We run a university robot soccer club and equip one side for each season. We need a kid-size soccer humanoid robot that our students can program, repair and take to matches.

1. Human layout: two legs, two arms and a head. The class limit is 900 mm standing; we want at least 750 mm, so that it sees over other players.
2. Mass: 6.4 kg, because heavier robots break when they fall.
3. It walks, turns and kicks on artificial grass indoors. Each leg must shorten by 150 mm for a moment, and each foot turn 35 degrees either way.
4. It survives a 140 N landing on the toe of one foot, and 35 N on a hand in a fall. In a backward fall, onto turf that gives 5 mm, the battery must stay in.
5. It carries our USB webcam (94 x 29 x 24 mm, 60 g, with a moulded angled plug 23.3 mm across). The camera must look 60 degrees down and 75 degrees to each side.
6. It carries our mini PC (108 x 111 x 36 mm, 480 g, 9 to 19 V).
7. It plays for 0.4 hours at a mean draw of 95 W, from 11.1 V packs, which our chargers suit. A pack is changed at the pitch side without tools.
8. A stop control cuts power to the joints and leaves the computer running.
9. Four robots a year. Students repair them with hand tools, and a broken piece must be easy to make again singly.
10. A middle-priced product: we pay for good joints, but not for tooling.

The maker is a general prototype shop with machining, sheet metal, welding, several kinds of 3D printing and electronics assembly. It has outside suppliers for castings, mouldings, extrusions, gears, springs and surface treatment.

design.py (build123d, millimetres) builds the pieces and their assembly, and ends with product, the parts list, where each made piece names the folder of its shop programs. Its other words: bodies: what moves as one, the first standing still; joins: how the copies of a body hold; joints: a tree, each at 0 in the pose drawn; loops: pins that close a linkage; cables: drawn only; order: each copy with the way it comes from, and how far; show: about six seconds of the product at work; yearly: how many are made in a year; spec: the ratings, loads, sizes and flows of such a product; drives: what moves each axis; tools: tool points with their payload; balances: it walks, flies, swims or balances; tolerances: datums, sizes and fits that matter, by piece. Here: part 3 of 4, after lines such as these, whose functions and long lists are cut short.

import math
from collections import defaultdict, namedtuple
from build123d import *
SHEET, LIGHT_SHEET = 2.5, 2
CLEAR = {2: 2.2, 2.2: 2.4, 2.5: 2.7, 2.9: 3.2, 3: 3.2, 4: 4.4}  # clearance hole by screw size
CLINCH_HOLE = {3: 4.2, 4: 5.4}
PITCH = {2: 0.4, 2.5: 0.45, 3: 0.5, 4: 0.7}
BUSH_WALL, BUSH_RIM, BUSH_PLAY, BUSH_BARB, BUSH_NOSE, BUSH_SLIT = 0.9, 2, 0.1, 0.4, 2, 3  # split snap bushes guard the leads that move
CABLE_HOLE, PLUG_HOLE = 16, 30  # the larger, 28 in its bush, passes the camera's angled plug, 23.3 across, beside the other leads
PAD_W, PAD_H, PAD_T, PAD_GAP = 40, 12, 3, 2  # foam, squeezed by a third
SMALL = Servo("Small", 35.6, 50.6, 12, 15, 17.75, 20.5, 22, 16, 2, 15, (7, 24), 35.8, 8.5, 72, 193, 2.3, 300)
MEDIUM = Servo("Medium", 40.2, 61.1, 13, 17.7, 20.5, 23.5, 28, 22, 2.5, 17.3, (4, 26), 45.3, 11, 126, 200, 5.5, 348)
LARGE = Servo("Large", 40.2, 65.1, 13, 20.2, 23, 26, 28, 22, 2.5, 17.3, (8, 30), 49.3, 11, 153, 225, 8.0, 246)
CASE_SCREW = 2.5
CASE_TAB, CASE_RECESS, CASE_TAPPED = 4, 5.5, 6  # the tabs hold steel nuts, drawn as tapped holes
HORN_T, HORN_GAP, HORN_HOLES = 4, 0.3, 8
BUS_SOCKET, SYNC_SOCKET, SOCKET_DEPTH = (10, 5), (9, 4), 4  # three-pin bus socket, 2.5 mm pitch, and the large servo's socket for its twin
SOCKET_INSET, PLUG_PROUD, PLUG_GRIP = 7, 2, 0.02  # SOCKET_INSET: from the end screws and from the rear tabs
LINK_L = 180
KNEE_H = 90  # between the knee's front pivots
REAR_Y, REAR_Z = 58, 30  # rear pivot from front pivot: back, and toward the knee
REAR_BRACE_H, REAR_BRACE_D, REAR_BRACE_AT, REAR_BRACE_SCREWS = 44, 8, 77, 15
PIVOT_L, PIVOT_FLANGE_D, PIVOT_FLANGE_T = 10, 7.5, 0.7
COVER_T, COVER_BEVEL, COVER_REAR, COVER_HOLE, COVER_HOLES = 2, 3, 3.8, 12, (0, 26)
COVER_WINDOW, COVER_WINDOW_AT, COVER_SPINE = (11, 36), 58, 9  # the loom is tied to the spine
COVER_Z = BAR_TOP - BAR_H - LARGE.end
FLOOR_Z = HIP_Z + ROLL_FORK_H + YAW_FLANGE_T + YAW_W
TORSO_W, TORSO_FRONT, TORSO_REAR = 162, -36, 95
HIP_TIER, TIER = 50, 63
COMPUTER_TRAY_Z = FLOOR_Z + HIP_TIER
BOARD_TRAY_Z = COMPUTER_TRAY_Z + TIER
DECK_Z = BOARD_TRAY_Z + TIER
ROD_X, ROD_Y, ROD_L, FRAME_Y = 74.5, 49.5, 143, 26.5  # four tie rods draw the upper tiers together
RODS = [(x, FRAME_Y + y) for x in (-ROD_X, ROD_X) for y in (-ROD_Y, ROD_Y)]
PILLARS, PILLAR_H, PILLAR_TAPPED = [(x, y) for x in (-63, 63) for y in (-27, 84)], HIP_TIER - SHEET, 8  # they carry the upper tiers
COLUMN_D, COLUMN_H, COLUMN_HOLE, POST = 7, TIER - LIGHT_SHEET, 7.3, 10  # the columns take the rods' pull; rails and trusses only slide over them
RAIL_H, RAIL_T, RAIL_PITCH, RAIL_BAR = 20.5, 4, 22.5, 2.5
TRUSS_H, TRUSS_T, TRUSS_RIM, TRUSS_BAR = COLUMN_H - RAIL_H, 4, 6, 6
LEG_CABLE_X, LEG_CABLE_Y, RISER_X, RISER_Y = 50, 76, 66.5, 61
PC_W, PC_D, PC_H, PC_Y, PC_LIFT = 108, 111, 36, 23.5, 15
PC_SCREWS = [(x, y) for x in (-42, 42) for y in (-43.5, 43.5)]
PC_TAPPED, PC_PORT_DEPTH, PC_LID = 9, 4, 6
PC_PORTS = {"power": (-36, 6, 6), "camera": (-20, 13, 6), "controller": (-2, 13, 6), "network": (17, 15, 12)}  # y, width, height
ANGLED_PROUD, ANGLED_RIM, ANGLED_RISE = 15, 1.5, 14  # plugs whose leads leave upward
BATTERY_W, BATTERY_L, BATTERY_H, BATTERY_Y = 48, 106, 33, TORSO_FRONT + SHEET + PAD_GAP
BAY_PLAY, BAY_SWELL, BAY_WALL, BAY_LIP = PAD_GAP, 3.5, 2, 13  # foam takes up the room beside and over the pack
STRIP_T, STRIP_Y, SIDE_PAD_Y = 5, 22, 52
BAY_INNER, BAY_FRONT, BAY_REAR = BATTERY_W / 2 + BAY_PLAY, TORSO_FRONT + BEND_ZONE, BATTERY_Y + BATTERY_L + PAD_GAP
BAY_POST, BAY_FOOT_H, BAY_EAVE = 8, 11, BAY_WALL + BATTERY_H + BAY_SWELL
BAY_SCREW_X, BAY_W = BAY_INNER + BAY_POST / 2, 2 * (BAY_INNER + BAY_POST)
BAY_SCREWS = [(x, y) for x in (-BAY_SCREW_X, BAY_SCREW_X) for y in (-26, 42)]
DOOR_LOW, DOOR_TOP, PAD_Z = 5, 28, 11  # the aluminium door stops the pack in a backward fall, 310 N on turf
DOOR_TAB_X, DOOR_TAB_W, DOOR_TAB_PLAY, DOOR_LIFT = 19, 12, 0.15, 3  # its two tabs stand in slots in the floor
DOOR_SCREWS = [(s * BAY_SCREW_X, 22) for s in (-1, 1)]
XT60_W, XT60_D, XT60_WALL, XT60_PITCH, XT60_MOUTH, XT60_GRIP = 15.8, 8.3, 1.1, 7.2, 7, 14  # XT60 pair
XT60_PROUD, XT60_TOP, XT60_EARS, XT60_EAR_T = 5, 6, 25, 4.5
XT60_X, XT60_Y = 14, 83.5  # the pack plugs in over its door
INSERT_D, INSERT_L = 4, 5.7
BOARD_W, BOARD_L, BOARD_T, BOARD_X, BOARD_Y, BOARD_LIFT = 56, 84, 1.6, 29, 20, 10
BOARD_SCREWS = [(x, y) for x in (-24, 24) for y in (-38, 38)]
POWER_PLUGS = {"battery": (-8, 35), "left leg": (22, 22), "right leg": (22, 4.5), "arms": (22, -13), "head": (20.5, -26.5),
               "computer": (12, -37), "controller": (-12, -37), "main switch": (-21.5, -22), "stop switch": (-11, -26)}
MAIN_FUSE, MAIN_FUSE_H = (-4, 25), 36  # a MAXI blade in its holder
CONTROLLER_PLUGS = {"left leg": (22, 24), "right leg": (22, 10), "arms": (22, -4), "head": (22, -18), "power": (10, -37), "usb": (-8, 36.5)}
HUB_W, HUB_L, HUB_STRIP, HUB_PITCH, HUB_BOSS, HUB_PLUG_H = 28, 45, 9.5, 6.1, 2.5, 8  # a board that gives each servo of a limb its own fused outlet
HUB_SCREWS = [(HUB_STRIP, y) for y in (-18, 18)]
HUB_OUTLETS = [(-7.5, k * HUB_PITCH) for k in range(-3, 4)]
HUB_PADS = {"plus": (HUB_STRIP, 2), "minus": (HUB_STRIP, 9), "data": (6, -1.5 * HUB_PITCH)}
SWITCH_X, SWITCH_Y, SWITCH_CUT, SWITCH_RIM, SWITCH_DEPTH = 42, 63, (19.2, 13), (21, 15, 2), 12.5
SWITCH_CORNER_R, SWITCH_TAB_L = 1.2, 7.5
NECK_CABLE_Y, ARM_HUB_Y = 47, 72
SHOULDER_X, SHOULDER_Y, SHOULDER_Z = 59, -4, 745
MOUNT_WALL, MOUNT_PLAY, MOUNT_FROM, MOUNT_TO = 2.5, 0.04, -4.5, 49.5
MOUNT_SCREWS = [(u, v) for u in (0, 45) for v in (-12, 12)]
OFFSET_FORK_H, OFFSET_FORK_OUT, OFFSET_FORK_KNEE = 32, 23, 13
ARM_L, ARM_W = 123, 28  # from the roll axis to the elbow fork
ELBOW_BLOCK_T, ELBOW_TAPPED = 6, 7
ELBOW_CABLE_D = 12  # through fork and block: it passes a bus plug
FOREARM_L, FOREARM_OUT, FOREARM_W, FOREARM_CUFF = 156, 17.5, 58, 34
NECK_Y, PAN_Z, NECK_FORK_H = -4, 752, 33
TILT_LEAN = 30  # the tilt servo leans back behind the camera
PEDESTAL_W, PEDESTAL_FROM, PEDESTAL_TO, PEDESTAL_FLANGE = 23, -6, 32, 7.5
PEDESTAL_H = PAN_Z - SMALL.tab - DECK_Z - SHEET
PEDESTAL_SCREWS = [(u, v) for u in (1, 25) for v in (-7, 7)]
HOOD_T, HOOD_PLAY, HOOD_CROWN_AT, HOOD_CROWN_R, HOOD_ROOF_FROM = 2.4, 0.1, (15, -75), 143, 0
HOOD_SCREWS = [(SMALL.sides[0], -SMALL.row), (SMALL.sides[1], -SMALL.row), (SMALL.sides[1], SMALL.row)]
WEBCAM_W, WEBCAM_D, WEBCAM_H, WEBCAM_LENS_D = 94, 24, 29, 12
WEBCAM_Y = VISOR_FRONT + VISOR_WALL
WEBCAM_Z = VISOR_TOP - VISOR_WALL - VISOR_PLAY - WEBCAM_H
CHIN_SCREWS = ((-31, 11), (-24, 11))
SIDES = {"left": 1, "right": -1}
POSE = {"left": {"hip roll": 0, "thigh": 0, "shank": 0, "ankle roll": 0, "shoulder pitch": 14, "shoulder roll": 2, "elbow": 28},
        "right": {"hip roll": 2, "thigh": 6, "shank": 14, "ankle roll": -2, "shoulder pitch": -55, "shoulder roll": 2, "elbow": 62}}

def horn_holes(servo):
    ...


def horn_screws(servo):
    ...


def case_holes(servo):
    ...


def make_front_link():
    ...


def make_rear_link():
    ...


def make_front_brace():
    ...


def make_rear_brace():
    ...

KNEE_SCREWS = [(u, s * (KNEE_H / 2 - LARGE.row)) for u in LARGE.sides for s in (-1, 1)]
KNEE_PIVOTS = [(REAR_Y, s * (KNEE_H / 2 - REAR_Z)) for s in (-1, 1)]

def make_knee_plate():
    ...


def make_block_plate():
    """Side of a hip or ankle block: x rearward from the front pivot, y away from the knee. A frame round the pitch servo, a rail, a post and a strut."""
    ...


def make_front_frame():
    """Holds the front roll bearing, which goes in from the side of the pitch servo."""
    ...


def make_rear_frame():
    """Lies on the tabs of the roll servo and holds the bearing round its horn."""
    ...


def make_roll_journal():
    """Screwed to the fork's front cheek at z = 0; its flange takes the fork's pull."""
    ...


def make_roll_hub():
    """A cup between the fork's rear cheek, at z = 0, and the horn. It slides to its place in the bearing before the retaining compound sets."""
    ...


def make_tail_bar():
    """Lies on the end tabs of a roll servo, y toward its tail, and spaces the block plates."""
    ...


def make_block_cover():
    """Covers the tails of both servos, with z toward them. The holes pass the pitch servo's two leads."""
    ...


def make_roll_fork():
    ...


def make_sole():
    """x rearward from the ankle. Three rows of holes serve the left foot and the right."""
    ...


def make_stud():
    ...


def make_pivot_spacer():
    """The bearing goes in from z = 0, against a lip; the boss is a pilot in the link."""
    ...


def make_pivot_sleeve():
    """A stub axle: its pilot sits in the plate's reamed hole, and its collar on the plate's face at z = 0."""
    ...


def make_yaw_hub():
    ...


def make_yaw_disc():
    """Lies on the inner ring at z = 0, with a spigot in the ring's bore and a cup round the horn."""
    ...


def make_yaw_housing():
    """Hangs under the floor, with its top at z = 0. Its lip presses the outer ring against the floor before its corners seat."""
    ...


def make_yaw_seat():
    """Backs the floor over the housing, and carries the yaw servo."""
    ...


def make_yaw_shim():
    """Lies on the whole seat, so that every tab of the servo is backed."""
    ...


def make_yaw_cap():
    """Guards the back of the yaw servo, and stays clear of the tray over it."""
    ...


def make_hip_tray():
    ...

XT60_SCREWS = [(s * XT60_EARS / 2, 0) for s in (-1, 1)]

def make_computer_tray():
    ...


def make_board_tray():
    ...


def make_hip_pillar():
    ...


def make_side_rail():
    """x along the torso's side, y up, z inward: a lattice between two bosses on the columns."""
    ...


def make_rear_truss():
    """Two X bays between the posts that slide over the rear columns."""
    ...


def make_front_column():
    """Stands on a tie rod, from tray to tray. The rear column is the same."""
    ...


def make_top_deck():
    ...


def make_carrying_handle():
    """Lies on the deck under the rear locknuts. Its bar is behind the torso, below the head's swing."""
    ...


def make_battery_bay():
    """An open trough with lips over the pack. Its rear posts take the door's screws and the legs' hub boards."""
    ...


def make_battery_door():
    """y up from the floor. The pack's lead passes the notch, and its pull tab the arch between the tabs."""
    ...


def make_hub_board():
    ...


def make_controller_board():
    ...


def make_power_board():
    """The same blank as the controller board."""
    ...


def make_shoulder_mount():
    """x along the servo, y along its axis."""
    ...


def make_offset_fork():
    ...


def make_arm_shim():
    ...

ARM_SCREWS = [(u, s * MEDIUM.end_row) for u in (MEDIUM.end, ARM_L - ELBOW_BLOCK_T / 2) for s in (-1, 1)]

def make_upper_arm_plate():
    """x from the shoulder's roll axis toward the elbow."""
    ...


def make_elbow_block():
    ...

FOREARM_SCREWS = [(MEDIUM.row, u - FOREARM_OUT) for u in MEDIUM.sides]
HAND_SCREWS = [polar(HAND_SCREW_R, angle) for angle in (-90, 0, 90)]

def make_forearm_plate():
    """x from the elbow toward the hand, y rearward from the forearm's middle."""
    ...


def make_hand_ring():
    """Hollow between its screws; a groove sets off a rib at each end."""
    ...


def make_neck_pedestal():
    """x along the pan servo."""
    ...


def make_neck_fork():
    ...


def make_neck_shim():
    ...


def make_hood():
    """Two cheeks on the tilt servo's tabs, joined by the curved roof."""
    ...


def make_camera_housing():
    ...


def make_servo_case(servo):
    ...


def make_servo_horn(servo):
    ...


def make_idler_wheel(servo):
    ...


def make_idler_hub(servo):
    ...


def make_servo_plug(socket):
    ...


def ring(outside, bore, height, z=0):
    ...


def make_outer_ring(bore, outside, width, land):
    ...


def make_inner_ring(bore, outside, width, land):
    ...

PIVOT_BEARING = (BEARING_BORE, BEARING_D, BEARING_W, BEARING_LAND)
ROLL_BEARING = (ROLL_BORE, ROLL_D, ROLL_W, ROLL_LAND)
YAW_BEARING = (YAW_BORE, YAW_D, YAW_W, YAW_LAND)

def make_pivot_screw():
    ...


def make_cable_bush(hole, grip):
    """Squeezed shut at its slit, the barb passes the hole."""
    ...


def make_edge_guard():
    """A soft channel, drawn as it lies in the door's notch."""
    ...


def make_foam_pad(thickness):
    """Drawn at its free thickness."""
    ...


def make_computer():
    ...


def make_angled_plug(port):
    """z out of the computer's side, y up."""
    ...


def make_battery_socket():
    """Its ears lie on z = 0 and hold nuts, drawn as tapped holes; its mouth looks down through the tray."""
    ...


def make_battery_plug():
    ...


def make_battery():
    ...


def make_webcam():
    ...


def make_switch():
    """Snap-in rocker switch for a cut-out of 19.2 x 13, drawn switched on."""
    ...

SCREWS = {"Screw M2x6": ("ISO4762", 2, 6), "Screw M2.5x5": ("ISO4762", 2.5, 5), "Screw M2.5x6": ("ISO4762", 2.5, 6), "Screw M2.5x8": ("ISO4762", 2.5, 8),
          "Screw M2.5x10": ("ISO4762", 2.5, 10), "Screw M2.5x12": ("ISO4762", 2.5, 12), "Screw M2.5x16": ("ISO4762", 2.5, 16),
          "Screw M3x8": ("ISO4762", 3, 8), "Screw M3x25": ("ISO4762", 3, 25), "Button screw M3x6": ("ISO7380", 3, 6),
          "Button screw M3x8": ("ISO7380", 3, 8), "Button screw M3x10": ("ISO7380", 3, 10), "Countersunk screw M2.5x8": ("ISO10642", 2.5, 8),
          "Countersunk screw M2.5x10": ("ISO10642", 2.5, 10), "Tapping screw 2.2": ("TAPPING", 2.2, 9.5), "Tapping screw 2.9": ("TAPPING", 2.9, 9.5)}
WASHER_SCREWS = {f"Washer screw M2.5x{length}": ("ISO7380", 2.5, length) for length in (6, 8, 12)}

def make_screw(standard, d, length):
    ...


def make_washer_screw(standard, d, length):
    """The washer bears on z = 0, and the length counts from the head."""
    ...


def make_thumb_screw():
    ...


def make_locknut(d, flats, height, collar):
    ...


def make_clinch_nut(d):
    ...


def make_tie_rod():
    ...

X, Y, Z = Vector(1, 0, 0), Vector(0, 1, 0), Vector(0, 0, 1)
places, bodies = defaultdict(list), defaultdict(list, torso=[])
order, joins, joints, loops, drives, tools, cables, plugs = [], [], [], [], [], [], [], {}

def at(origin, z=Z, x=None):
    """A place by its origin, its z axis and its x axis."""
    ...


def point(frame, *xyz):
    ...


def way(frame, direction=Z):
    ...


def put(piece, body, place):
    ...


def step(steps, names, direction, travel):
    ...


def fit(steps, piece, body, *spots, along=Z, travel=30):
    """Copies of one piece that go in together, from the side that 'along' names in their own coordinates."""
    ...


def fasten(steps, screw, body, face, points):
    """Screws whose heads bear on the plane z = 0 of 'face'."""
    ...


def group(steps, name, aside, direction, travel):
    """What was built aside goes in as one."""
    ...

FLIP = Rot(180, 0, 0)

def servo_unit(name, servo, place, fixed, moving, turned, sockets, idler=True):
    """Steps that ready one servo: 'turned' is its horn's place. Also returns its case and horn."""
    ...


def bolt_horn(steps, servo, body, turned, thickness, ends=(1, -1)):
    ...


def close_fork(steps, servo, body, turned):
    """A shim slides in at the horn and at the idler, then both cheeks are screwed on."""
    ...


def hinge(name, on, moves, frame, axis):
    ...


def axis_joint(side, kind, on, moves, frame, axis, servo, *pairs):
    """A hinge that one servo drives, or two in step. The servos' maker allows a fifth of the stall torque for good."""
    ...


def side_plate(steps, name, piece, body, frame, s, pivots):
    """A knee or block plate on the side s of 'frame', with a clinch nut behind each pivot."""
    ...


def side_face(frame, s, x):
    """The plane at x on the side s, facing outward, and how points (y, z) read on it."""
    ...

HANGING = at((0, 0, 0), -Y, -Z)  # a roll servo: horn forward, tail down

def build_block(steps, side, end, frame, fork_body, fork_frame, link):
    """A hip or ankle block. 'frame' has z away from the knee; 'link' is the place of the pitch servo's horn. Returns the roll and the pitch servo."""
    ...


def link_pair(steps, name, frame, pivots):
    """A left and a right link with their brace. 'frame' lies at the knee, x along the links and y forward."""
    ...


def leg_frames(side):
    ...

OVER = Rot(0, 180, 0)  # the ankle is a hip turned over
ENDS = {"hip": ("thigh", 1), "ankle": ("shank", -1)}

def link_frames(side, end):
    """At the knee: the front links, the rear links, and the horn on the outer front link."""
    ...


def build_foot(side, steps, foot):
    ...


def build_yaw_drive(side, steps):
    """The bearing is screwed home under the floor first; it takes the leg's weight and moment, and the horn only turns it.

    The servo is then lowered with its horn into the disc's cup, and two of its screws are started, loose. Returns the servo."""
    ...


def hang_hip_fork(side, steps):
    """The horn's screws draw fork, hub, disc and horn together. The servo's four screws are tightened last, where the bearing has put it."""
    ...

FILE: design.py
def build_leg(side, steps, yaw_pair):
    """The hip is built in its fork; knee, shank and foot are built aside, and the thigh's links join the two."""
    s, (yaw, hip, knee, ankle, foot) = SIDES[side], leg_frames(side)
    name = lambda part: f"{side} {part}"
    lower, knee_block, ankle_block, servos, pairs, twins, rolls = [], [], [], {}, {}, {}, {}

    def links(steps, end):
        front, rear, _ = link_frames(side, end)
        link_pair(steps, name(f"front {ENDS[end][0]}"), front, {})
        link_pair(steps, name(f"rear {ENDS[end][0]}"), rear, {0: name("knee"), LINK_L: name(end)})

    hang_hip_fork(side, steps)
    build_foot(side, ankle_block, foot)
    for end, where, frame, fork_body, fork_frame in (("hip", steps, hip, "hip fork", yaw), ("ankle", ankle_block, ankle * OVER, "foot", foot * OVER)):
        (part, up), horn = ENDS[end], link_frames(side, end)[2]
        rolls[end], twins[part] = build_block(where, side, end, frame, name(fork_body), fork_frame, horn * Pos(LINK_L, 0))
        servos[part], pairs[part] = servo_unit(name(part), LARGE, knee * at((0, 0, up * KNEE_H / 2), s * X, Y), name("knee"), name(f"front {part}"), horn, (-s * up, 0))
    for k in (-1, 1):
        side_plate(knee_block, name(f"knee plate {k}"), "Knee plate", name("knee"), knee, k, KNEE_PIVOTS)
        if k < 0:
            for part, aside in servos.items():
                group(knee_block, name(f"{part} servo"), aside, way(knee, X), 70)
        face, read = side_face(knee, k, LARGE.tab + SHEET)
        fasten(knee_block, "Screw M2.5x6", name("knee"), face, read(KNEE_SCREWS))
    group(lower, name("knee block"), knee_block, None, 0)
    group(lower, name("ankle block"), ankle_block, way(knee, Y), 250)
    links(lower, "ankle")
    group(steps, name("lower leg"), lower, way(hip, -Y), 250)
    links(steps, "hip")

    axis_joint(side, "hip yaw", "torso", name("hip fork"), yaw, s * Z, MEDIUM, yaw_pair)
    axis_joint(side, "hip roll", name("hip fork"), name("hip"), yaw, -s * Y, LARGE, rolls["hip"])
    hinge(name("hip pivot"), name("hip"), name("front thigh"), hip, -X)
    axis_joint(side, "thigh", name("front thigh"), name("knee"), knee * Pos(0, 0, KNEE_H / 2), X, LARGE, pairs["thigh"], twins["thigh"])
    hinge(name("upper knee pivot"), name("knee"), name("rear thigh"), knee * Pos(0, *KNEE_PIVOTS[1]), -X)
    loops.append({"between": [name("rear thigh"), name("hip")], "at": point(hip, 0, REAR_Y, -REAR_Z), "axis": way(hip, X)})
    axis_joint(side, "shank", name("knee"), name("front shank"), knee * Pos(0, 0, -KNEE_H / 2), X, LARGE, pairs["shank"], twins["shank"])
    hinge(name("ankle pivot"), name("front shank"), name("ankle"), ankle, -X)
    hinge(name("lower knee pivot"), name("knee"), name("rear shank"), knee * Pos(0, *KNEE_PIVOTS[0]), X)
    loops.append({"between": [name("rear shank"), name("ankle")], "at": point(ankle, 0, REAR_Y, REAR_Z), "axis": way(ankle, X)})
    axis_joint(side, "ankle roll", name("ankle"), name("foot"), ankle, -s * Y, LARGE, rolls["ankle"])


def arm_frames(side):
    s, pose = SIDES[side], POSE[side]
    shoulder = Pos(s * SHOULDER_X, SHOULDER_Y, SHOULDER_Z) * Rot(-pose["shoulder pitch"], 0, 0)
    roll = shoulder * Pos(s * (MEDIUM.face + OFFSET_FORK_H), 0, -OFFSET_FORK_OUT)
    upper = roll * Rot(0, -s * pose["shoulder roll"], 0)
    elbow = upper * Pos(0, -OFFSET_FORK_OUT, -ARM_L - OFFSET_FORK_H)
    return shoulder, roll, upper, elbow, elbow * Rot(-pose["elbow"], 0, 0)


def build_shoulder(side, steps):
    """Pitch servo and mount on the top deck."""
    s, shoulder = SIDES[side], arm_frames(side)[0]
    axis, aside = Pos(s * SHOULDER_X, SHOULDER_Y, SHOULDER_Z), []
    outward = at((0, 0, 0), s * X, Y)
    fit(aside, "Shoulder mount", "torso", at((s * SHOULDER_X, SHOULDER_Y, DECK_Z + SHEET), Z, Y))
    ready, pair = servo_unit(f"{side} shoulder pitch", MEDIUM, axis * outward, "torso", f"{side} shoulder", shoulder * outward, (s,), idler=False)
    group(aside, f"{side} shoulder servo", ready, [0, 0, 1], 30)
    for k in (-1, 1):
        face, read = side_face(axis, k, MEDIUM.tab + MOUNT_WALL)
        fasten(aside, "Screw M2.5x6", "torso", face, read([(u, -MEDIUM.row) for u in MEDIUM.sides]))
    group(steps, f"{side} shoulder drive", aside, [0, 0, 1], 40)
    fasten(steps, "Screw M3x8", "torso", at((s * SHOULDER_X, SHOULDER_Y, DECK_Z), -Z, Y), MOUNT_SCREWS)
    axis_joint(side, "shoulder pitch", "torso", f"{side} shoulder", shoulder, -X, MEDIUM, pair)


def build_arm(side, steps):
    s, (shoulder, roll, upper, elbow, fore) = SIDES[side], arm_frames(side)
    top, arm, hand = f"{side} shoulder", f"{side} upper arm", f"{side} forearm"
    arm_steps, hand_steps = [], []
    outward = at((0, 0, 0), s * X, Y)

    aside, elbow_pair = servo_unit(f"{side} elbow", MEDIUM, fore * outward, hand, arm, elbow * outward, (s,))
    group(hand_steps, f"{side} elbow servo", aside, None, 0)
    middle = fore * at((0, FOREARM_OUT, 0), X, -Z)
    for k in (-1, 1):
        fit(hand_steps, "Forearm plate", hand, middle * Pos(0, 0, k * (MEDIUM.tab + LIGHT_SHEET / 2) - LIGHT_SHEET / 2), along=k * Z)
        face = middle * at((0, 0, k * (MEDIUM.tab + LIGHT_SHEET)), k * Z)
        fasten(hand_steps, "Screw M2.5x6", hand, face, [(x, k * y) for x, y in FOREARM_SCREWS])
        if k < 0:
            fit(hand_steps, "Hand ring", hand, middle * Pos(FOREARM_L, 0), travel=60)
        fasten(hand_steps, "Tapping screw 2.9", hand, face * Pos(FOREARM_L, 0), HAND_SCREWS)

    end = upper * at((0, 0, -ARM_L), -Z, -Y)
    block, = fit(arm_steps, "Elbow block", arm, end * FLIP)
    elbow_fork, = fit(arm_steps, "Offset fork", arm, end)
    fasten(arm_steps, "Screw M2.5x8", arm, end * Pos(0, 0, SHEET), horn_screws(MEDIUM))
    bush, = fit(arm_steps, "Elbow bush", arm, end * Pos(0, 0, SHEET), travel=18)
    joins.extend([bush, wall, "snap"] for wall in (elbow_fork, block))
    aside, roll_pair = servo_unit(f"{side} shoulder roll", MEDIUM, upper * HANGING, arm, top, roll * HANGING, (s,))
    for k in (-1, 1):
        face = upper * at((0, k * (MEDIUM.tab + LIGHT_SHEET), 0), k * Y, -Z)
        fit(arm_steps, "Upper arm plate", arm, upper * HANGING * Pos(0, 0, -k * (MEDIUM.tab + LIGHT_SHEET / 2) - LIGHT_SHEET / 2), along=-k * Z)
        fasten(arm_steps, "Screw M2.5x8", arm, face, ARM_SCREWS[2:])
        if k < 0:
            group(arm_steps, f"{side} shoulder roll servo", aside, way(upper), 40)
        fasten(arm_steps, "Screw M2.5x6", arm, face, ARM_SCREWS[:2])
    group(arm_steps, f"{side} forearm with hand", hand_steps, way(upper, -Z), 60)
    close_fork(arm_steps, MEDIUM, arm, elbow * outward)

    fit(steps, "Offset fork", top, shoulder * at((s * MEDIUM.face, 0, 0), s * X, -Z))
    bolt_horn(steps, MEDIUM, top, shoulder * outward, SHEET, ends=(1,))
    group(steps, f"{side} arm", arm_steps, way(shoulder, s * X), 60)
    close_fork(steps, MEDIUM, top, roll * HANGING)
    axis_joint(side, "shoulder roll", top, arm, roll, -s * Y, MEDIUM, roll_pair)
    axis_joint(side, "elbow", arm, hand, elbow, -X, MEDIUM, elbow_pair)
    tools.append({"on": f"Hand ring-{len(places['Hand ring'])}", "at": point(middle, FOREARM_L, 0, 0), "payload_kg": 0})


PAN = at((0, NECK_Y, PAN_Z), Z, Y)
HEAD = Pos(0, NECK_Y, PAN_Z + SMALL.face + NECK_FORK_H)


def build_neck(steps):
    base, aside = at((0, NECK_Y, DECK_Z + SHEET), Z, Y), []
    fit(aside, "Neck pedestal", "torso", base)
    ready, pair = servo_unit("neck pan", SMALL, PAN, "torso", "neck", PAN, (-1, 1), idler=False)
    group(aside, "pan servo", ready, [0, 0, 1], 30)
    fasten(aside, "Washer screw M2.5x12", "torso", base * Pos(0, 0, PEDESTAL_H - PEDESTAL_FLANGE) * FLIP, case_holes(SMALL)[:4])
    group(steps, "neck drive", aside, [0, 0, 1], 60)
    fasten(steps, "Tapping screw 2.9", "torso", base * Pos(0, 0, -SHEET) * FLIP, PEDESTAL_SCREWS)
    axis_joint("", "neck pan", "torso", "neck", PAN, Z, SMALL, pair)


def build_head(steps):
    level, aside, visor = HEAD * at((0, 0, 0), X, Y), [], []
    leaning = level * Rot(0, 0, 90 - TILT_LEAN)
    ready, pair = servo_unit("head tilt", SMALL, leaning, "head", "neck", level, (-1,))
    group(aside, "tilt servo", ready, None, 0)
    step(aside, [put("Hood", "head", HEAD)], way(leaning, X), 70)
    for k in (-1, 1):
        fasten(aside, "Washer screw M2.5x6", "head", leaning * at((0, 0, k * (SMALL.tab + HOOD_T)), k * Z), [(u, k * v) for u, v in HOOD_SCREWS])
    fit(visor, "Camera housing", "head", HEAD)
    webcam, = fit(visor, "Webcam", "head", HEAD * Pos(0, WEBCAM_Y, WEBCAM_Z), along=Y, travel=40)
    joins.append([*fit(visor, "Foam pad", "head", HEAD * at((0, WEBCAM_Y + WEBCAM_D, WEBCAM_Z + WEBCAM_H / 2), Y), travel=10), webcam, "glue"])
    group(aside, "camera", visor, [0, -1, 0], 50)
    for k in (-1, 1):
        face, read = side_face(HEAD, k, SMALL.tab + HOOD_T)
        fasten(aside, "Tapping screw 2.2", "head", face, read(CHIN_SCREWS))
    fit(steps, "Neck fork", "neck", PAN * Pos(0, 0, SMALL.face))
    bolt_horn(steps, SMALL, "neck", PAN, SHEET, ends=(1,))
    group(steps, "head with camera", aside, [0, 0, 1], 50)
    close_fork(steps, SMALL, "neck", level)
    axis_joint("", "head tilt", "neck", "head", HEAD, X, SMALL, pair)


def build_frames(steps, z):
    """The columns of the tier whose tray lies at z slide down the tie rods, and its rails and rear truss over them."""
    floor = z + LIGHT_SHEET
    for piece, y in (("Front column", FRAME_Y - ROD_Y), ("Rear column", FRAME_Y + ROD_Y)):
        fit(steps, piece, "torso", *[Pos(s * ROD_X, y, floor) for s in (-1, 1)], travel=ROD_L)
    fit(steps, "Side rail", "torso", *[at((s * TORSO_W / 2, FRAME_Y, floor), -s * X, -s * Y) for s in (-1, 1)], along=Y, travel=ROD_L)
    fit(steps, "Rear truss", "torso", at((0, FRAME_Y + ROD_Y + POST / 2 + TRUSS_T, floor + RAIL_H + TRUSS_H / 2), -Y, X), along=Y, travel=ROD_L)


BOARDS = {"Power board": Pos(BOARD_X, BOARD_Y, BOARD_TRAY_Z + BOARD_LIFT), "Controller board": Pos(-BOARD_X, BOARD_Y, BOARD_TRAY_Z + BOARD_LIFT)}
COMPUTER = Pos(0, PC_Y, COMPUTER_TRAY_Z + LIGHT_SHEET + PC_LIFT)
PORTS = {name: COMPUTER * at((PC_W / 2, y, PC_H / 2), X, Y) for name, (y, _, _) in PC_PORTS.items()}
BAY = Pos(0, 0, FLOOR_Z + SHEET)
BATTERY_SOCKET = Pos(XT60_X, XT60_Y, COMPUTER_TRAY_Z + LIGHT_SHEET)
BATTERY_PLUG = BATTERY_SOCKET * Pos(0, 0, -LIGHT_SHEET - XT60_PROUD)
HUBS = {"arms": at((0, ARM_HUB_Y, DECK_Z + BOARD_LIFT), Z, -Y),
        **{f"{side} leg": BAY * at((s * (BAY_W / 2 + HUB_BOSS), BAY_REAR - BAY_POST / 2 - HUB_STRIP, PILLAR_H / 2), s * X, Y) for side, s in SIDES.items()}}


def board_on_standoffs(steps, piece, place, holes, plate):
    for post in fit(steps, "Board standoff", "torso", *[place * Pos(x, y, -BOARD_LIFT) for x, y in holes], along=-Z, travel=15):
        joins.append([post, plate, "press"])
    fit(steps, piece, "torso", place, travel=60)
    fasten(steps, "Button screw M3x6", "torso", place * Pos(0, 0, BOARD_T), holes)

def thread_camera_plug(steps, computer):
    """It hangs on the webcam's lead: down the neck bush, over the boards, down the board tray's cable way, and into its port from the open side."""
    seat, plug = PORTS["camera"].position, put("Angled USB plug", "torso", PORTS["camera"])
    middle = (ANGLED_PROUD - PC_PORT_DEPTH) / 2
    way_x, neck_x = (BOARD_X + BOARD_W / 2 + TORSO_W / 2 - RAIL_T) / 2 - middle, -1 - middle
    beside_fuse, under_deck = neck_x - 3, DECK_Z - BUSH_NOSE - ANGLED_RISE - 1
    over_fuse = BOARD_TRAY_Z + BOARD_LIFT + BOARD_T + MAIN_FUSE_H + PC_PORTS["camera"][2]
    stops = [seat, *map(Vector, [(way_x, seat.Y, seat.Z), (way_x, seat.Y, under_deck), (beside_fuse, seat.Y, under_deck), (beside_fuse, NECK_CABLE_Y, under_deck),
                                 (beside_fuse, NECK_CABLE_Y, over_fuse), (neck_x, NECK_CABLE_Y, over_fuse), (neck_x, NECK_CABLE_Y, PAN_Z),
                                 (neck_x, TORSO_REAR + PLUG_HOLE, PAN_Z)])]
    steps.append({"put": [plug], "path": [[round(v, 2) for v in b - a] for a, b in zip(stops, stops[1:])]})
    joins.append([plug, computer, "press"])


def build_robot():
    steps, aside = [], []
    floor, = fit(steps, "Hip tray", "torso", Pos(0, 0, FLOOR_Z))
    for bush in fit(steps, "Cable bush", "torso", *[Pos(s * LEG_CABLE_X, LEG_CABLE_Y, FLOOR_Z + SHEET) for s in (-1, 1)], travel=10):
        joins.append([bush, floor, "snap"])
    joins.append([*fit(steps, "Foam pad", "torso", BAY * at((0, TORSO_FRONT + SHEET, PAD_Z), Y), travel=10), floor, "glue"])
    bay, = fit(aside, "Battery bay", "torso", BAY)
    door = BAY * at((0, BAY_REAR, 0), Y, -X)
    for insert in fit(aside, "Insert", "torso", *[door * Pos(x, y) for x, y in DOOR_SCREWS], travel=10):
        joins.append([insert, bay, "press"])  # knurled and melted in
    for side, s in SIDES.items():
        for piece, spot in (("Foam pad", at((s * BAY_INNER, SIDE_PAD_Y, BAY_EAVE / 2), -s * X)), ("Thick foam pad", at((s * (BAY_INNER - BAY_LIP / 2), STRIP_Y, BAY_EAVE), -Z, Y))):
            joins.append([*fit(aside, piece, "torso", BAY * spot, travel=4), bay, "glue"])
        fit(aside, "Hub board", "torso", HUBS[f"{side} leg"], travel=15)
        fasten(aside, "Tapping screw 2.9", "torso", HUBS[f"{side} leg"] * Pos(0, 0, BOARD_T), HUB_SCREWS)
    group(steps, "bay with hub boards", aside, [0, 0, 1], 60)
    fasten(steps, "Tapping screw 2.9", "torso", Pos(0, 0, FLOOR_Z) * OVER, BAY_SCREWS)
    yaw_pairs = {side: build_yaw_drive(side, steps) for side in SIDES}

    shelf, aside = Pos(0, 0, COMPUTER_TRAY_Z), []
    plate, = fit(aside, "Computer tray", "torso", shelf)
    for nut in fit(aside, "Clinch nut M4", "torso", *[shelf * Pos(x, y) * FLIP for x, y in RODS], travel=10):
        joins.append([nut, plate, "press"])
    socket, = fit(aside, "Battery socket", "torso", BATTERY_SOCKET)
    fasten(aside, "Screw M2.5x6", "torso", BATTERY_SOCKET * Pos(0, 0, -LIGHT_SHEET) * FLIP, XT60_SCREWS)
    fit(aside, "Hip pillar", "torso", *[BAY * Pos(x, y) for x, y in PILLARS], along=-Z, travel=20)
    fasten(aside, "Button screw M3x8", "torso", shelf * Pos(0, 0, LIGHT_SHEET), PILLARS)
    fit(aside, "Computer spacer", "torso", *[shelf * Pos(x, PC_Y + y, LIGHT_SHEET) for x, y in PC_SCREWS], travel=60)
    computer, = fit(aside, "Computer", "torso", COMPUTER, travel=60)
    fasten(aside, "Screw M3x25", "torso", shelf * Pos(0, PC_Y) * FLIP, PC_SCREWS)
    for piece, name in (("Angled power plug", "power"), ("Angled USB plug", "controller")):
        joins.append([*fit(aside, piece, "torso", PORTS[name]), computer, "press"])
    group(steps, "computer tier", aside, [0, 0, 1], 60)
    fasten(steps, "Button screw M3x8", "torso", Pos(0, 0, FLOOR_Z) * OVER, PILLARS)
    fit(steps, "Tie rod", "torso", *[shelf * Pos(x, y, ROD_L - 4) for x, y in RODS], travel=70)
    build_frames(steps, COMPUTER_TRAY_Z)

    aside = []
    plate, = fit(aside, "Board tray", "torso", Pos(0, 0, BOARD_TRAY_Z))
    joins.append([*fit(aside, "Cable bush", "torso", Pos(RISER_X, RISER_Y, BOARD_TRAY_Z + LIGHT_SHEET), travel=10), plate, "snap"])
    for piece, place in BOARDS.items():
        board_on_standoffs(aside, piece, place, BOARD_SCREWS, plate)
    group(steps, "board tier", aside, [0, 0, 1], 90)
    build_frames(steps, BOARD_TRAY_Z)

    aside = []
    deck, = fit(aside, "Top deck", "torso", Pos(0, 0, DECK_Z))
    joins.append([*fit(aside, "Neck bush", "torso", Pos(0, NECK_CABLE_Y, DECK_Z + SHEET), travel=10), deck, "snap"])
    board_on_standoffs(aside, "Hub board", HUBS["arms"], HUB_SCREWS, deck)
    for piece, s in (("Main switch", 1), ("Stop switch", -1)):
        joins.append([*fit(aside, piece, "torso", Pos(s * SWITCH_X, SWITCH_Y, DECK_Z + SHEET)), deck, "snap"])
    for side in SIDES:
        build_shoulder(side, aside)
    build_neck(aside)
    group(steps, "deck with drives", aside, [0, 0, 1], 40)
    fit(steps, "Carrying handle", "torso", Pos(0, 0, DECK_Z + SHEET))
    fit(steps, "Locknut M4", "torso", *[Pos(x, y, DECK_Z + (2 if y > FRAME_Y else 1) * SHEET) for x, y in RODS], travel=15)

    for side in SIDES:
        build_leg(side, steps, yaw_pairs[side])
    for side in SIDES:
        build_arm(side, steps)
    build_head(steps)
    thread_camera_plug(steps, computer)
    fit(steps, "Battery", "torso", BAY * Pos(0, BATTERY_Y, BAY_WALL), along=Y, travel=130)
    aside = []
    lid, = fit(aside, "Battery door", "torso", door)
    joins.append([*fit(aside, "Foam pad", "torso", door * Pos(0, PAD_Z) * FLIP, travel=10), lid, "glue"])
    joins.append([*fit(aside, "Edge guard", "torso", door, along=Y, travel=15), lid, "glue"])
    order.append({"group": "door with pad", "steps": aside})
    steps.append({"put": ["@door with pad"], "path": [[0, 0, DOOR_LIFT], [0, 30, 0]]})
    fit(steps, "Thumb screw", "torso", *[door * Pos(x, y, SHEET) for x, y in DOOR_SCREWS], travel=20)
    plug = put("Battery plug", "torso", BATTERY_PLUG)
    steps.append({"put": [plug], "path": [[0, 0, -2 * XT60_MOUTH], [0, 30, 0]]})
    joins.append([plug, socket, "press"])
    order.extend(steps)


def copies(piece, shape):
    return [place * shape for place in places[piece]]


def screws(piece):
    return copies(piece, make_screw(*SCREWS[piece]) if piece in SCREWS else make_washer_screw(*WASHER_SCREWS[piece]))


build_robot()


# ---------------------------------------------------------------- wiring
# The three-cell pack (11.1 V, 12.6 V when full, 4.5 Ah, 135 A; its protection trips at 120 A) plugs in over its door: that XT60 is the isolator.
# Two wires of 4 mm2, soldered to the socket once they are threaded, lead to the power board. Rails:
#   servo rail, 11.1 V, 35 A MAXI fuse, which carries 38.5 A for good, in a 40 A holder: four P-channel transistors, on only while main switch and
#     stop switch are both closed. Walking takes 6 A and hard work 30.5 A; thighs and shanks of both legs at stall take 38 A; all 22 servos at stall,
#     90 A, pass for half a second;
#   logic rail, 11.1 V, 5 A fuse ahead of the servo rail's, through the main switch: the computer (2.3 A) and the controller board (5 V and 3.3 V, 0.1 A);
#   USB, 5 V, 0.5 A, from the computer: the webcam.
# Each servo holds its own motor driver and encoder, and has no brake. At stall the large takes 4.8 A, the medium 3.7 A and the small 1.3 A. Channels:
#   left leg, right leg, 12 A in hard work, 33 A for a moment at stall, 20 A fuse, XT60, 2 x 2.5 mm2 to a hub board on the battery bay:
#     hip yaw, hip roll, hip pitch, thigh, shank, ankle pitch, ankle roll;
#   arms, 22 A for a moment at stall, 15 A fuse, XT60, 2 x 2.5 mm2 to the hub board on the deck: shoulder pitch, shoulder roll and elbow of each side;
#   head, 2.6 A at stall, 3 A fuse, XT30: neck pan, and head tilt on its second socket.
# From a hub board each servo has its maker's flat lead of 3 x 0.33 mm2, plugged at both ends, behind a 3 A resettable fuse rated 16 V: no plug feeds two of them.
# A synchronising lead joins each servo in the knee to its twin in hip or ankle, which then follows as a slave, with no position loop of its own.
# The data wire of each channel comes from its buffer on the controller board.
# The inertial unit and the low-voltage buzzer sit on the controller board, which talks to the computer by a USB lead with two angled plugs;
# a TVS array at its socket guards both data lines.
# Each lead that runs along a thigh or shank is tied to the block cover's spine and to both ends of the rear brace, and has a service loop on either
# side of the brace, 10 mm or more longer than its joint needs from -10 to 65 degrees.
# The ties are left out, and the leads over hip, shoulder pitch and neck are cut 70 mm longer than drawn
LEAD_D, DATA_D, FEED_D, ROUND_D, BATTERY_LEAD_D = 1.6, 1.5, 3.6, 3, 4.5
LOOM_TURN_R = 7.5


def via(body, frame, *stations):
    """Points of a cable in a body's frame: x, y, z and the direction there."""
    return [[body, point(frame, *s[:3]), way(frame, Vector(s[3:]).normalized())] for s in stations]


def leave(name, side):
    body, spot = plugs[name, side]
    return via(body, spot, (0, 0, PLUG_PROUD, 0, 0, 1))


def backward(points):
    return [[body, place, [-v for v in direction]] for body, place, direction in points[::-1]]


def enter(name, side):
    return backward(leave(name, side))


def header(board, name, pin=0):
    x, y = (POWER_PLUGS if board == "Power" else CONTROLLER_PLUGS)[name]
    along = pin * XT60_PITCH / 2
    return via("torso", BOARDS[f"{board} board"], (x + along, y, BOARD_T, 0, 0, 1) if name == "battery" else (x, y + along, BOARD_T, 0, 0, 1))


def outlet(hub, k):
    return via("torso", HUBS[hub], (*HUB_OUTLETS[k], BOARD_T + HUB_PLUG_H, 0, 0, 1))


def pad(hub, name):
    return via("torso", HUBS[hub], *[(*HUB_PADS[name], BOARD_T + z, 0, 0, -1) for z in (3, 0)])


def port(name):
    return via("torso", PORTS[name], (0, ANGLED_RISE, ANGLED_PROUD / 2, 0, -1, 0))


def cable(d, *parts, finish="black rubber"):
    cables.append({"d": d, "finish": finish, "through": [station for part in parts for station in part]})


def inside(*stations):
    """Points in the torso, with z counted from the board tray."""
    return via("torso", Pos(0, 0, BOARD_TRAY_Z), *stations)


POLES = {"plus": (1, "red rubber"), "minus": (-1, "black rubber")}


def wire_leg(side):
    s, (_, hip, knee, ankle, _) = SIDES[side], leg_frames(side)
    name = lambda part: f"{side} {part}"
    hub, blocks = name("leg"), {"hip": hip, "ankle": ankle * OVER}
    plug_x, plug_u = LARGE.tab - SOCKET_INSET, LARGE.end - SOCKET_INSET
    lane = lambda k: s * (k - 2.5) * (LEAD_D + 0.1)  # the leads lie side by side in the loom

    def down(y):
        return inside((s * 71.5, y, 14, 0, 0, -1), (s * 71.5, y, -26, 0, 0, -1), (s * 64, y + 16, -61, -s * 0.3, 0.5, -1))

    for pole, (k, finish) in POLES.items():
        y = 42 + 3 * k
        over = {"left": [(49.5, y, 37, 0, 0, 1), (62, y, 49.5, 1, 0, 0), (74.5, y, 37, 0, 0, -1)], "right": [(28, y - 16, 47, -1, 0.1, 0), (-52, y - 4, 42, -1, 0.1, -0.3)]}
        cable(FEED_D, header("Power", hub, k), inside(*over[side]), down(41 + 2 * k), pad(hub, pole), finish=finish)
    cable(DATA_D, header("Controller", hub), inside((s * 45, 33, 40, s, 0, 0)), down(35), pad(hub, "data"))

    def from_hub(k):
        """Through the floor, and round the inner side of the hip in a loop for yaw and roll."""
        x, height = s * LEG_CABLE_X + lane(k), PILLAR_H / 2 + HUB_OUTLETS[k][1]
        return (outlet(hub, 3 + s * (k - 3)) + via("torso", BAY, (x + s * 5, 66, max(height, 11), 0, 1, -0.2), (x, LEG_CABLE_Y, 1, 0, 0, -1), (x, LEG_CABLE_Y, -5, 0, 0, -1))
                + via(name("hip"), hip, (lane(k) - s * 31, 87, 6, 0, 0.1, -1)))

    def spine(end, k):
        """The tie under the cover, passed toward the front."""
        return via(name(end), blocks[end], (ENDS[end][1] * lane(k), COVER_WINDOW_AT, COVER_Z - 5, 0, -1, 0))

    def under_cover(end, k):
        return via(name(end), blocks[end], (ENDS[end][1] * lane(k), 80, COVER_Z - 7, 0, -1, 0)) + spine(end, k)

    def turn_to_tie(end, k, aside):
        """From a hole in the cover: rearward beside the loom, and round into the tie."""
        x, out = (ENDS[end][1] * v for v in (lane(k), s * aside * 2 * LOOM_TURN_R))
        return via(name(end), blocks[end], (x + out, COVER_WINDOW_AT, COVER_Z - 5, 0, 1, 0),
                   (x + out / 2, COVER_WINDOW_AT + LOOM_TURN_R, COVER_Z - 5, -out, 0, 0)) + spine(end, k)

    def to_tie(k):
        return from_hub(k) + via(name("hip"), hip, (lane(k) - s * 4, 94, -46, s * 0.3, 0, -1)) + under_cover("hip", k)

    def on_link(end, k, *stations):
        """Points on the rear link: from the knee, forward, and the direction there."""
        part, up = ENDS[end]
        return via(name(f"rear {part}"), link_frames(side, end)[1], *[(x, y, up * lane(k), dx, dy, 0) for x, y, dx, dy in stations])

    def to_knee(end, k):
        """A bow that the crouch draws out, then behind the rear brace."""
        part, up = ENDS[end]
        return (via(name(end), blocks[end], (up * lane(k), 31 - POSE[side][part] / 2, -80, 0, 0, -1))
                + on_link(end, k, *[(REAR_BRACE_AT + x, -7, -1, 0) for x in (27, -27)]))

    def in_knee(*stations):
        return via(name("knee"), knee, *stations)

    def to_pitch(end):
        """Through the cover, and along inside it to the front socket."""
        outer = s * ENDS[end][1]
        return via(name(end), blocks[end], (0, COVER_HOLES[1], COVER_Z - 1, 0, -1, 0.7), (-outer * 6, 13, COVER_Z + 1.3, -outer * 0.6, -1, 0),
                   (-outer * plug_x, -15.5, COVER_Z + 1.3, 0, -1, 0), (-outer * plug_x, -21.8, -48, 0, 0, 1)) + enter(name(f"{end} pitch"), -outer)

    def to_roll(end):
        outer = s * ENDS[end][1]
        return via(name(end), blocks[end], (-outer * 23, 80, -plug_u, 0, -1, 0)) + enter(name(f"{end} roll"), -outer)

    def to_ankle(k):
        """The slack lies between the knee plates."""
        bight = in_knee((lane(k), 62, 24, 0, -0.2, -1), (lane(k), 44, 0, 0, 0, -1), (lane(k), 62, -24, 0, 0.2, -1))
        return to_tie(k) + to_knee("hip", k) + bight + backward(to_knee("ankle", k))

    cable(LEAD_D, from_hub(0), via(name("hip"), hip, (-s * 26, 93, -30, s * 0.2, 0, -1)), to_roll("hip"))
    cable(LEAD_D, to_tie(1), to_pitch("hip"))
    cable(LEAD_D, to_tie(2), to_knee("hip", 2), in_knee((-s * 8, 69, 28, -s * 0.2, 0, -1), (-s * plug_x, 54, 11, 0, -1, 0)), enter(name("thigh"), -s))
    cable(LEAD_D, to_tie(3), to_knee("hip", 3), in_knee((lane(3), 73, 24, 0, 0, -1), (s * plug_x, 58, -5, 0, -1, -0.4)), enter(name("shank"), s))
    cable(LEAD_D, to_ankle(4), backward(turn_to_tie("ankle", 4, -1)), to_pitch("ankle"))
    cable(LEAD_D, to_ankle(5), backward(under_cover("ankle", 5)), via(name("ankle"), blocks["ankle"], (s * 14, 92, -52, s * 0.6, 0, 1)), to_roll("ankle"))
    cable(LEAD_D, outlet(hub, 3 + s * 3), via("torso", BAY, (s * 68, 57, 37, s, 0, -0.1), (s * 82, 45, 33, 0, -1, 0)), enter(name("hip yaw"), s))
    for end, (part, up) in ENDS.items():
        loop = on_link(end, 6, (25, -23, -1, 0.2)) + in_knee((s * 12, 71, up * 28, 0, -1, 0), (s * 8, 63, up * 36, -s * 0.6, 0, up))
        cable(LEAD_D, leave(name(f"{end} pitch"), 0), via(name(end), blocks[end], (0, 9, -63, 0, 1, -0.2)), turn_to_tie(end, 6, 1), to_knee(end, 6),
              loop, enter(name(part), 0))


def wire_arm(side):
    s, (shoulder, _, upper, _, _) = SIDES[side], arm_frames(side)
    name, axis = lambda part: f"{side} {part}", Pos(s * SHOULDER_X, SHOULDER_Y, SHOULDER_Z)

    def over_shoulder(k):
        return (outlet("arms", 3 + s * k) + via("torso", axis, (-s * 18, 66 + 2 * k, 10, s, -0.5, 0.2), (s * 22, 54 + 2 * k, 12, s, -0.5, 0))
                + via(name("shoulder"), shoulder, (s * (47 + 2 * k), 37, -10, s * 0.9, -0.3, -0.5)))

    cable(LEAD_D, outlet("arms", 3 + s), via("torso", axis, (-s * 22, 52, 24, s * 0.7, -1, 0.2)), enter(name("shoulder pitch"), s))
    cable(LEAD_D, over_shoulder(2), via(name("upper arm"), upper, (s * 26, 24, -27, 0, -1, -0.7)), enter(name("shoulder roll"), s))
    coil = [(s * 11 * math.cos(a := math.radians(90 * k)), -11 * math.sin(a), -62 - 9 * k, -s * math.sin(a), -math.cos(a), -0.6 - 0.15 * k) for k in range(5)]
    cable(LEAD_D, over_shoulder(3), via(name("upper arm"), upper, (s * 28, 24, -27, 0, -1, -0.9), (s * 24, 10, -48, -s * 0.3, -0.3, -1), *coil,  # the elbow draws on this turn
          (0, 0, 5 - ARM_L, 0, 0, -1), (0, 0, -4 - ARM_L, 0, 0, -1)), enter(name("elbow"), s))


def wire_torso():
    for pole, (k, finish) in POLES.items():
        pin = k * XT60_PITCH / 2
        cable(BATTERY_LEAD_D, via("torso", BAY, (-17.5 - 2.3 * k, BATTERY_Y + BATTERY_L, 26, 0, 1, 0), (-15 - 2.3 * k, 90, 19 - k, 0.4, 0.4, -0.9), (-1, 90, 7.5 - 2.3 * k, 1, -0.3, -0.1)),
              via("torso", BATTERY_PLUG, (pin, 0, -XT60_GRIP, 0, 0, 1)), finish=finish)
        cable(BATTERY_LEAD_D, via("torso", BATTERY_SOCKET, (pin, 0, XT60_TOP, 0.5, -0.2 * k, 1)),
              inside((36, 86.5 - 2.3 * k, -44, 1, 0, 0), (62 - k, 77 - 2 * k, -42, 0.4, -1, 0.5), (RISER_X - 2.3 * k, RISER_Y, -10, 0, 0, 1), (RISER_X - 2.3 * k, RISER_Y, 6, 0, 0, 1),
                     (42, 54.5, 46 - 2.3 * k, -1, 0, 0)), backward(header("Power", "battery", k)), finish=finish)
        cable(FEED_D, header("Power", "arms", k), inside((34, 18 + 2 * k, 50, -1, 1, 0), (-2 * k, NECK_CABLE_Y - 6, TIER - 2, 0, 0, 1), (-2 * k, 40, 78, 0, 0, 1), (3 - 2.5 * k, 51, 89.5, 0.3, 1, 0)),
              pad("arms", pole), finish=finish)
    cable(DATA_D, header("Controller", "arms"), inside((-2, NECK_CABLE_Y - 1, TIER - 2, 0, 0, 1), (-6, 56, 86, -0.3, 1, 0)), pad("arms", "data"))
    for name, s, run in (("main switch", 1, [(5, 14, 33, -0.2, 1, 0), (3.5, 52, 29, 0, 1, 0), (24, 68, 29, 1, 0, 0)]), ("stop switch", -1, [(6, 12, 38, -0.8, 1, 0), (-24, 50, 31, -0.8, 1, 0)])):
        cable(ROUND_D, header("Power", name), inside(*run, (s * SWITCH_X, SWITCH_Y, TIER + SHEET - SWITCH_DEPTH - SWITCH_TAB_L, 0, 0, 1)))
    cable(LEAD_D, header("Power", "controller"), inside((-1, -17, 28, -1, 0, 0)), backward(header("Controller", "power")))
    cable(ROUND_D, header("Power", "computer"), inside((52, -14, 38, 1, 0.2, 0), (63, -12, 16, 0, 0, -1)), port("power"))
    x = CONTROLLER_PLUGS["usb"][0]
    cable(ROUND_D, via("torso", BOARDS["Controller board"], (x, BOARD_L / 2, BOARD_T + 2, 0, 1, 0)),
          inside((-24, 74, 15, 1, 0, 0.2), (0, 56, 34, 0.1, -1, 0.4), (6, 30, 45, 0.6, -1, 0.3), (42, 16, 53, 1, -0.1, 0), (63, 21, 20, 0, 0, -1)), port("controller"))
    cable(ROUND_D, via("head", HEAD, (32, WEBCAM_Y + WEBCAM_D, WEBCAM_Z + WEBCAM_H / 2, 0, 1, 0), (31, 30, 10, 0, 0.6, -1)),
          inside((17, 50, 102, -0.4, 0, -1), (7, NECK_CABLE_Y, TIER + 3, 0, 0, -1), (19, 38, 55, 1, -1, -0.1), (50, 8, 55, 1, -0.5, -0.1), (66, 3.5, 22, 0, 0, -1)), port("camera"))
    rise = inside((-6.5, NECK_CABLE_Y + 1, TIER, 0, 0, 1), (-16, 45, 84, -0.7, -0.4, 0.8), (-24, 34, 91, 0, -1, 0))
    cable(LEAD_D, header("Power", "head"), inside((30, 8, 40, -1, 0.8, 0.1)), rise, enter("neck pan", 1))
    cable(DATA_D, header("Controller", "head"), inside((-7, 24, 38, 0, 1, 0.5)), rise, enter("neck pan", 1))
    cable(LEAD_D, leave("neck pan", -1), inside((24, 34, 94, 0, 1, 0.4), (10, 56, 122, -0.6, 0, 1)), enter("head tilt", -1))


for each in SIDES:
    wire_leg(each)
    wire_arm(each)
wire_torso()

if __name__ == "__main__":
    assembly = Compound(children=[
        *copies("Hip tray", make_hip_tray()),  # Hip tray
        *copies("Computer tray", make_computer_tray()),  # Computer tray
        *copies("Board tray", make_board_tray()),  # Board tray
        *copies("Top deck", make_top_deck()),  # Top deck
        *copies("Carrying handle", make_carrying_handle()),  # Carrying handle
        *copies("Side rail", make_side_rail()),  # Side rail
        *copies("Front column", make_front_column()),  # Front column
        *copies("Rear column", make_front_column()),  # Rear column
        *copies("Hip pillar", make_hip_pillar()),  # Hip pillar
        *copies("Rear truss", make_rear_truss()),  # Rear truss
        *copies("Battery bay", make_battery_bay()),  # Battery bay
        *copies("Battery door", make_battery_door()),  # Battery door
        *copies("Power board", make_power_board()),  # Power board
        *copies("Controller board", make_controller_board()),  # Controller board
        *copies("Hub board", make_hub_board()),  # Hub board
        *copies("Yaw seat", make_yaw_seat()),  # Yaw seat
        *copies("Yaw shim", make_yaw_shim()),  # Yaw shim
        *copies("Yaw housing", make_yaw_housing()),  # Yaw housing
        *copies("Yaw cap", make_yaw_cap()),  # Yaw cap
        *copies("Yaw hub", make_yaw_hub()),  # Yaw hub
        *copies("Yaw disc", make_yaw_disc()),  # Yaw disc
        *copies("Roll fork", make_roll_fork()),  # Roll fork
        *copies("Roll hub", make_roll_hub()),  # Roll hub
        *copies("Roll journal", make_roll_journal()),  # Roll journal
        *copies("Front frame", make_front_frame()),  # Front frame
        *copies("Rear frame", make_rear_frame()),  # Rear frame
        *copies("Tail bar", make_tail_bar()),  # Tail bar
        *copies("Block cover", make_block_cover()),  # Block cover
        *copies("Block plate", make_block_plate()),  # Block plate
        *copies("Knee plate", make_knee_plate()),  # Knee plate
        *copies("Front link", make_front_link()),  # Front link
        *copies("Rear link", make_rear_link()),  # Rear link
        *copies("Front brace", make_front_brace()),  # Front brace
        *copies("Rear brace", make_rear_brace()),  # Rear brace
        *copies("Pivot spacer", make_pivot_spacer()),  # Pivot spacer
        *copies("Pivot sleeve", make_pivot_sleeve()),  # Pivot sleeve
        *copies("Sole", make_sole()),  # Sole
        *copies("Stud", make_stud()),  # Stud
        *copies("Shoulder mount", make_shoulder_mount()),  # Shoulder mount
        *copies("Offset fork", make_offset_fork()),  # Offset fork
        *copies("Arm shim", make_arm_shim()),  # Arm shim
        *copies("Upper arm plate", make_upper_arm_plate()),  # Upper arm plate
        *copies("Elbow block", make_elbow_block()),  # Elbow block
        *copies("Forearm plate", make_forearm_plate()),  # Forearm plate
        *copies("Hand ring", make_hand_ring()),  # Hand ring
        *copies("Neck pedestal", make_neck_pedestal()),  # Neck pedestal
        *copies("Neck fork", make_neck_fork()),  # Neck fork
        *copies("Neck shim", make_neck_shim()),  # Neck shim
        *copies("Hood", make_hood()),  # Hood
        *copies("Camera housing", make_camera_housing()),  # Camera housing
        *copies("Large servo", make_servo_case(LARGE)),  # Large servo
        *copies("Large horn", make_servo_horn(LARGE)),  # Large horn
        *copies("Large idler hub", make_idler_hub(LARGE)),  # Large idler hub
        *copies("Large idler", make_idler_wheel(LARGE)),  # Large idler
        *copies("Medium servo", make_servo_case(MEDIUM)),  # Medium servo
        *copies("Medium horn", make_servo_horn(MEDIUM)),  # Medium horn
        *copies("Medium idler hub", make_idler_hub(MEDIUM)),  # Medium idler hub
        *copies("Medium idler", make_idler_wheel(MEDIUM)),  # Medium idler
        *copies("Small servo", make_servo_case(SMALL)),  # Small servo
        *copies("Small horn", make_servo_horn(SMALL)),  # Small horn
        *copies("Small idler hub", make_idler_hub(SMALL)),  # Small idler hub
        *copies("Small idler", make_idler_wheel(SMALL)),  # Small idler
        *copies("Bus plug", make_servo_plug(BUS_SOCKET)),  # Bus plug
        *copies("Sync plug", make_servo_plug(SYNC_SOCKET)),  # Sync plug
        *copies("Pivot outer ring", make_outer_ring(*PIVOT_BEARING)),  # Pivot outer ring
        *copies("Pivot inner ring", make_inner_ring(*PIVOT_BEARING)),  # Pivot inner ring
        *copies("Pivot screw", make_pivot_screw()),  # Pivot screw
        *copies("Roll outer ring", make_outer_ring(*ROLL_BEARING)),  # Roll outer ring
        *copies("Roll inner ring", make_inner_ring(*ROLL_BEARING)),  # Roll inner ring
        *copies("Yaw outer ring", make_outer_ring(*YAW_BEARING)),  # Yaw outer ring
        *copies("Yaw inner ring", make_inner_ring(*YAW_BEARING)),  # Yaw inner ring
        *copies("Computer", make_computer()),  # Computer
        *copies("Angled power plug", make_angled_plug("power")),  # Angled power plug
        *copies("Angled USB plug", make_angled_plug("camera")),  # Angled USB plug
        *copies("Battery", make_battery()),  # Battery
        *copies("Battery plug", make_battery_plug()),  # Battery plug
        *copies("Battery socket", make_battery_socket()),  # Battery socket
        *copies("Webcam", make_webcam()),  # Webcam
        *copies("Main switch", make_switch()),  # Main switch
        *copies("Stop switch", make_switch()),  # Stop switch
        *copies("Cable bush", make_cable_bush(CABLE_HOLE, SHEET)),  # Cable bush
        *copies("Neck bush", make_cable_bush(PLUG_HOLE, SHEET)),  # Neck bush
        *copies("Elbow bush", make_cable_bush(ELBOW_CABLE_D, SHEET + ELBOW_BLOCK_T)),  # Elbow bush
        *copies("Edge guard", make_edge_guard()),  # Edge guard
        *copies("Foam pad", make_foam_pad(PAD_T)),  # Foam pad
        *copies("Thick foam pad", make_foam_pad(STRIP_T)),  # Thick foam pad
        *copies("Computer spacer", ring(6, CLEAR[3], PC_LIFT)),  # Computer spacer
        *copies("Board standoff", ring(CLINCH_HOLE[3], 3, BOARD_LIFT)),  # Board standoff
        *copies("Insert", ring(INSERT_D, 3, INSERT_L, -INSERT_L)),  # Insert
        *copies("Tie rod", make_tie_rod()),  # Tie rod
        *copies("Clinch nut M3", make_clinch_nut(3)),  # Clinch nut M3
        *copies("Clinch nut M4", make_clinch_nut(4)),  # Clinch nut M4
        *copies("Locknut M2.5", make_locknut(2.5, 5, 2, 0.75)),  # Locknut M2.5
        *copies("Locknut M4", make_locknut(4, 7, 3.2, 1.8)),  # Locknut M4
        *copies("Thumb screw", make_thumb_screw()),  # Thumb screw
        *screws("Screw M2x6"),  # Screw M2x6
        *screws("Screw M2.5x5"),  # Screw M2.5x5
        *screws("Screw M2.5x6"),  # Screw M2.5x6
        *screws("Screw M2.5x8"),  # Screw M2.5x8
        *screws("Screw M2.5x10"),  # Screw M2.5x10
        *screws("Screw M2.5x12"),  # Screw M2.5x12
        *screws("Screw M2.5x16"),  # Screw M2.5x16
        *screws("Screw M3x8"),  # Screw M3x8
        *screws("Screw M3x25"),  # Screw M3x25
        *screws("Button screw M3x6"),  # Button screw M3x6
        *screws("Button screw M3x8"),  # Button screw M3x8
        *screws("Button screw M3x10"),  # Button screw M3x10
        *screws("Washer screw M2.5x6"),  # Washer screw M2.5x6
        *screws("Washer screw M2.5x8"),  # Washer screw M2.5x8
        *screws("Washer screw M2.5x12"),  # Washer screw M2.5x12
        *screws("Countersunk screw M2.5x8"),  # Countersunk screw M2.5x8
        *screws("Countersunk screw M2.5x10"),  # Countersunk screw M2.5x10
        *screws("Tapping screw 2.2"),  # Tapping screw 2.2
        *screws("Tapping screw 2.9"),  # Tapping screw 2.9
    ])


# ---------------------------------------------------------------- product

def made(material, finish, *names):
    return {name: {"folder": name.lower().replace(" ", "_"), "material": material, "finish": finish} for name in names}


def tapped(d, points, z0, z1):
    return [{"male": False, "d": d, "pitch": PITCH[d], "from": [x, y, z0], "to": [x, y, z1]} for x, y in points]

def servo_pieces(servo, model):
    unit = f"bus servo {model}, 11.1 V, {servo.stall} N m stall, coreless motor, spur gears {servo.ratio}:1, 12-bit magnetic encoder"
    idler, seat = f"idler bearing set for {model}", servo.face - HORN_T - HORN_GAP
    horn = tapped(servo.screw, horn_holes(servo), servo.face, servo.face - HORN_T)
    case = [t for s in (-1, 1) for t in tapped(CASE_SCREW, case_holes(servo), s * servo.tab, s * (servo.tab - CASE_TAPPED))]
    return {f"{servo.name} servo": {"bought": unit, "material": "PA6-GF30", "finish": "black plastic", "grams": servo.grams - 8,
                                    "threads": case + tapped(3, [(0, 0)], -seat, CASE_TAPPED - seat)},
            f"{servo.name} horn": {"bought": unit, "material": "aluminium", "finish": "aluminium", "grams": 8, "threads": horn},
            f"{servo.name} idler hub": {"bought": idler, "material": "steel", "finish": "steel", "grams": 1},
            f"{servo.name} idler": {"bought": idler, "material": "aluminium", "finish": "aluminium", "grams": 3 if servo is SMALL else 5, "threads": horn}}


def bearing_pieces(kind, unit, outer, inner):
    return {f"{kind} {ring} ring": {"bought": unit, "material": "bearing steel", "finish": "steel", "grams": grams} for ring, grams in (("outer", outer), ("inner", inner))}


def stance(**angles):
    move = {}
    for key, angle in angles.items():
        words = key.replace("_", " ")
        for joint in [words] if words.split()[0] in (*SIDES, "neck", "head") else [f"{side} {words}" for side in SIDES]:
            side, _, kind = joint.partition(" ")
            move[joint] = angle - POSE.get(side, {}).get(kind, 0)
    return move


GREY, BRIGHT = "#999ca8 anodised aluminium", "#dcdcdc anodised aluminium"
product = {
    "name": "Kid-size soccer humanoid with parallelogram legs",
    "yearly": 4,
    "pieces": {
        **made("aluminium 5052-H32", GREY, "Hip tray", "Computer tray", "Board tray", "Top deck", "Carrying handle", "Roll fork", "Knee plate",
               "Front link", "Rear link", "Sole", "Offset fork", "Upper arm plate", "Forearm plate", "Neck fork"),
        **made("aluminium 5052-H32", BRIGHT, "Block plate", "Yaw seat", "Yaw shim", "Battery door", "Arm shim", "Neck shim"),
        **made("aluminium 6061-T6", GREY, "Front column", "Hip pillar", "Yaw housing", "Yaw hub", "Yaw disc", "Shoulder mount", "Elbow block"),
        "Rear column": {"folder": "front_column", "material": "aluminium 6061-T6", "finish": GREY},
        **made("aluminium 6061-T6", BRIGHT, "Tail bar", "Front frame", "Rear frame", "Roll hub", "Roll journal", "Pivot spacer"),
        **made("stainless steel 303", "steel", "Pivot sleeve"),
        **made("ABS", "white plastic", "Side rail", "Rear truss", "Battery bay", "Yaw cap", "Block cover",
               "Front brace", "Rear brace", "Hand ring", "Neck pedestal", "Hood", "Camera housing"),
        **made("acetal (POM)", "white plastic", "Stud"),
        **made("FR4", "red", "Power board", "Controller board", "Hub board"),
        **servo_pieces(LARGE, "MX-106T"), **servo_pieces(MEDIUM, "MX-64T"), **servo_pieces(SMALL, "MX-28T"),
        "Bus plug": {"bought": "keyed three-pin servo bus plug, 2.5 mm pitch", "material": "PA6", "finish": "white plastic", "grams": 0.4},
        "Sync plug": {"bought": "keyed four-pin plug of the servo's synchronising lead, 2 mm pitch", "material": "PA6", "finish": "white plastic", "grams": 0.2},
        **bearing_pieces("Pivot", "ball bearing MR126ZZ, 6 x 12 x 4", 1.1, 0.6),
        **bearing_pieces("Roll", "ball bearing 6706ZZ, 30 x 37 x 4", 4.8, 2.8),
        **bearing_pieces("Yaw", "crossed roller bearing RAU3005, 30 x 41 x 5", 13, 8),
        "Pivot screw": {"bought": f"flanged button head screw M3 x {PIVOT_L}, 10.9", "material": "alloy steel 10.9", "finish": "blackened steel", "grams": 0.9,
                        "threads": [{"male": True, "d": 3, "pitch": PITCH[3], "from": [0, 0, 0], "to": [0, 0, -PIVOT_L]}]},
        "Computer": {"bought": "mini PC, 4 GB, 25 W, wide input 9 to 19 V, with fan, network and USB ports", "material": "aluminium", "finish": "aluminium", "grams": 480,
                     "threads": tapped(3, PC_SCREWS, 0, PC_TAPPED)},
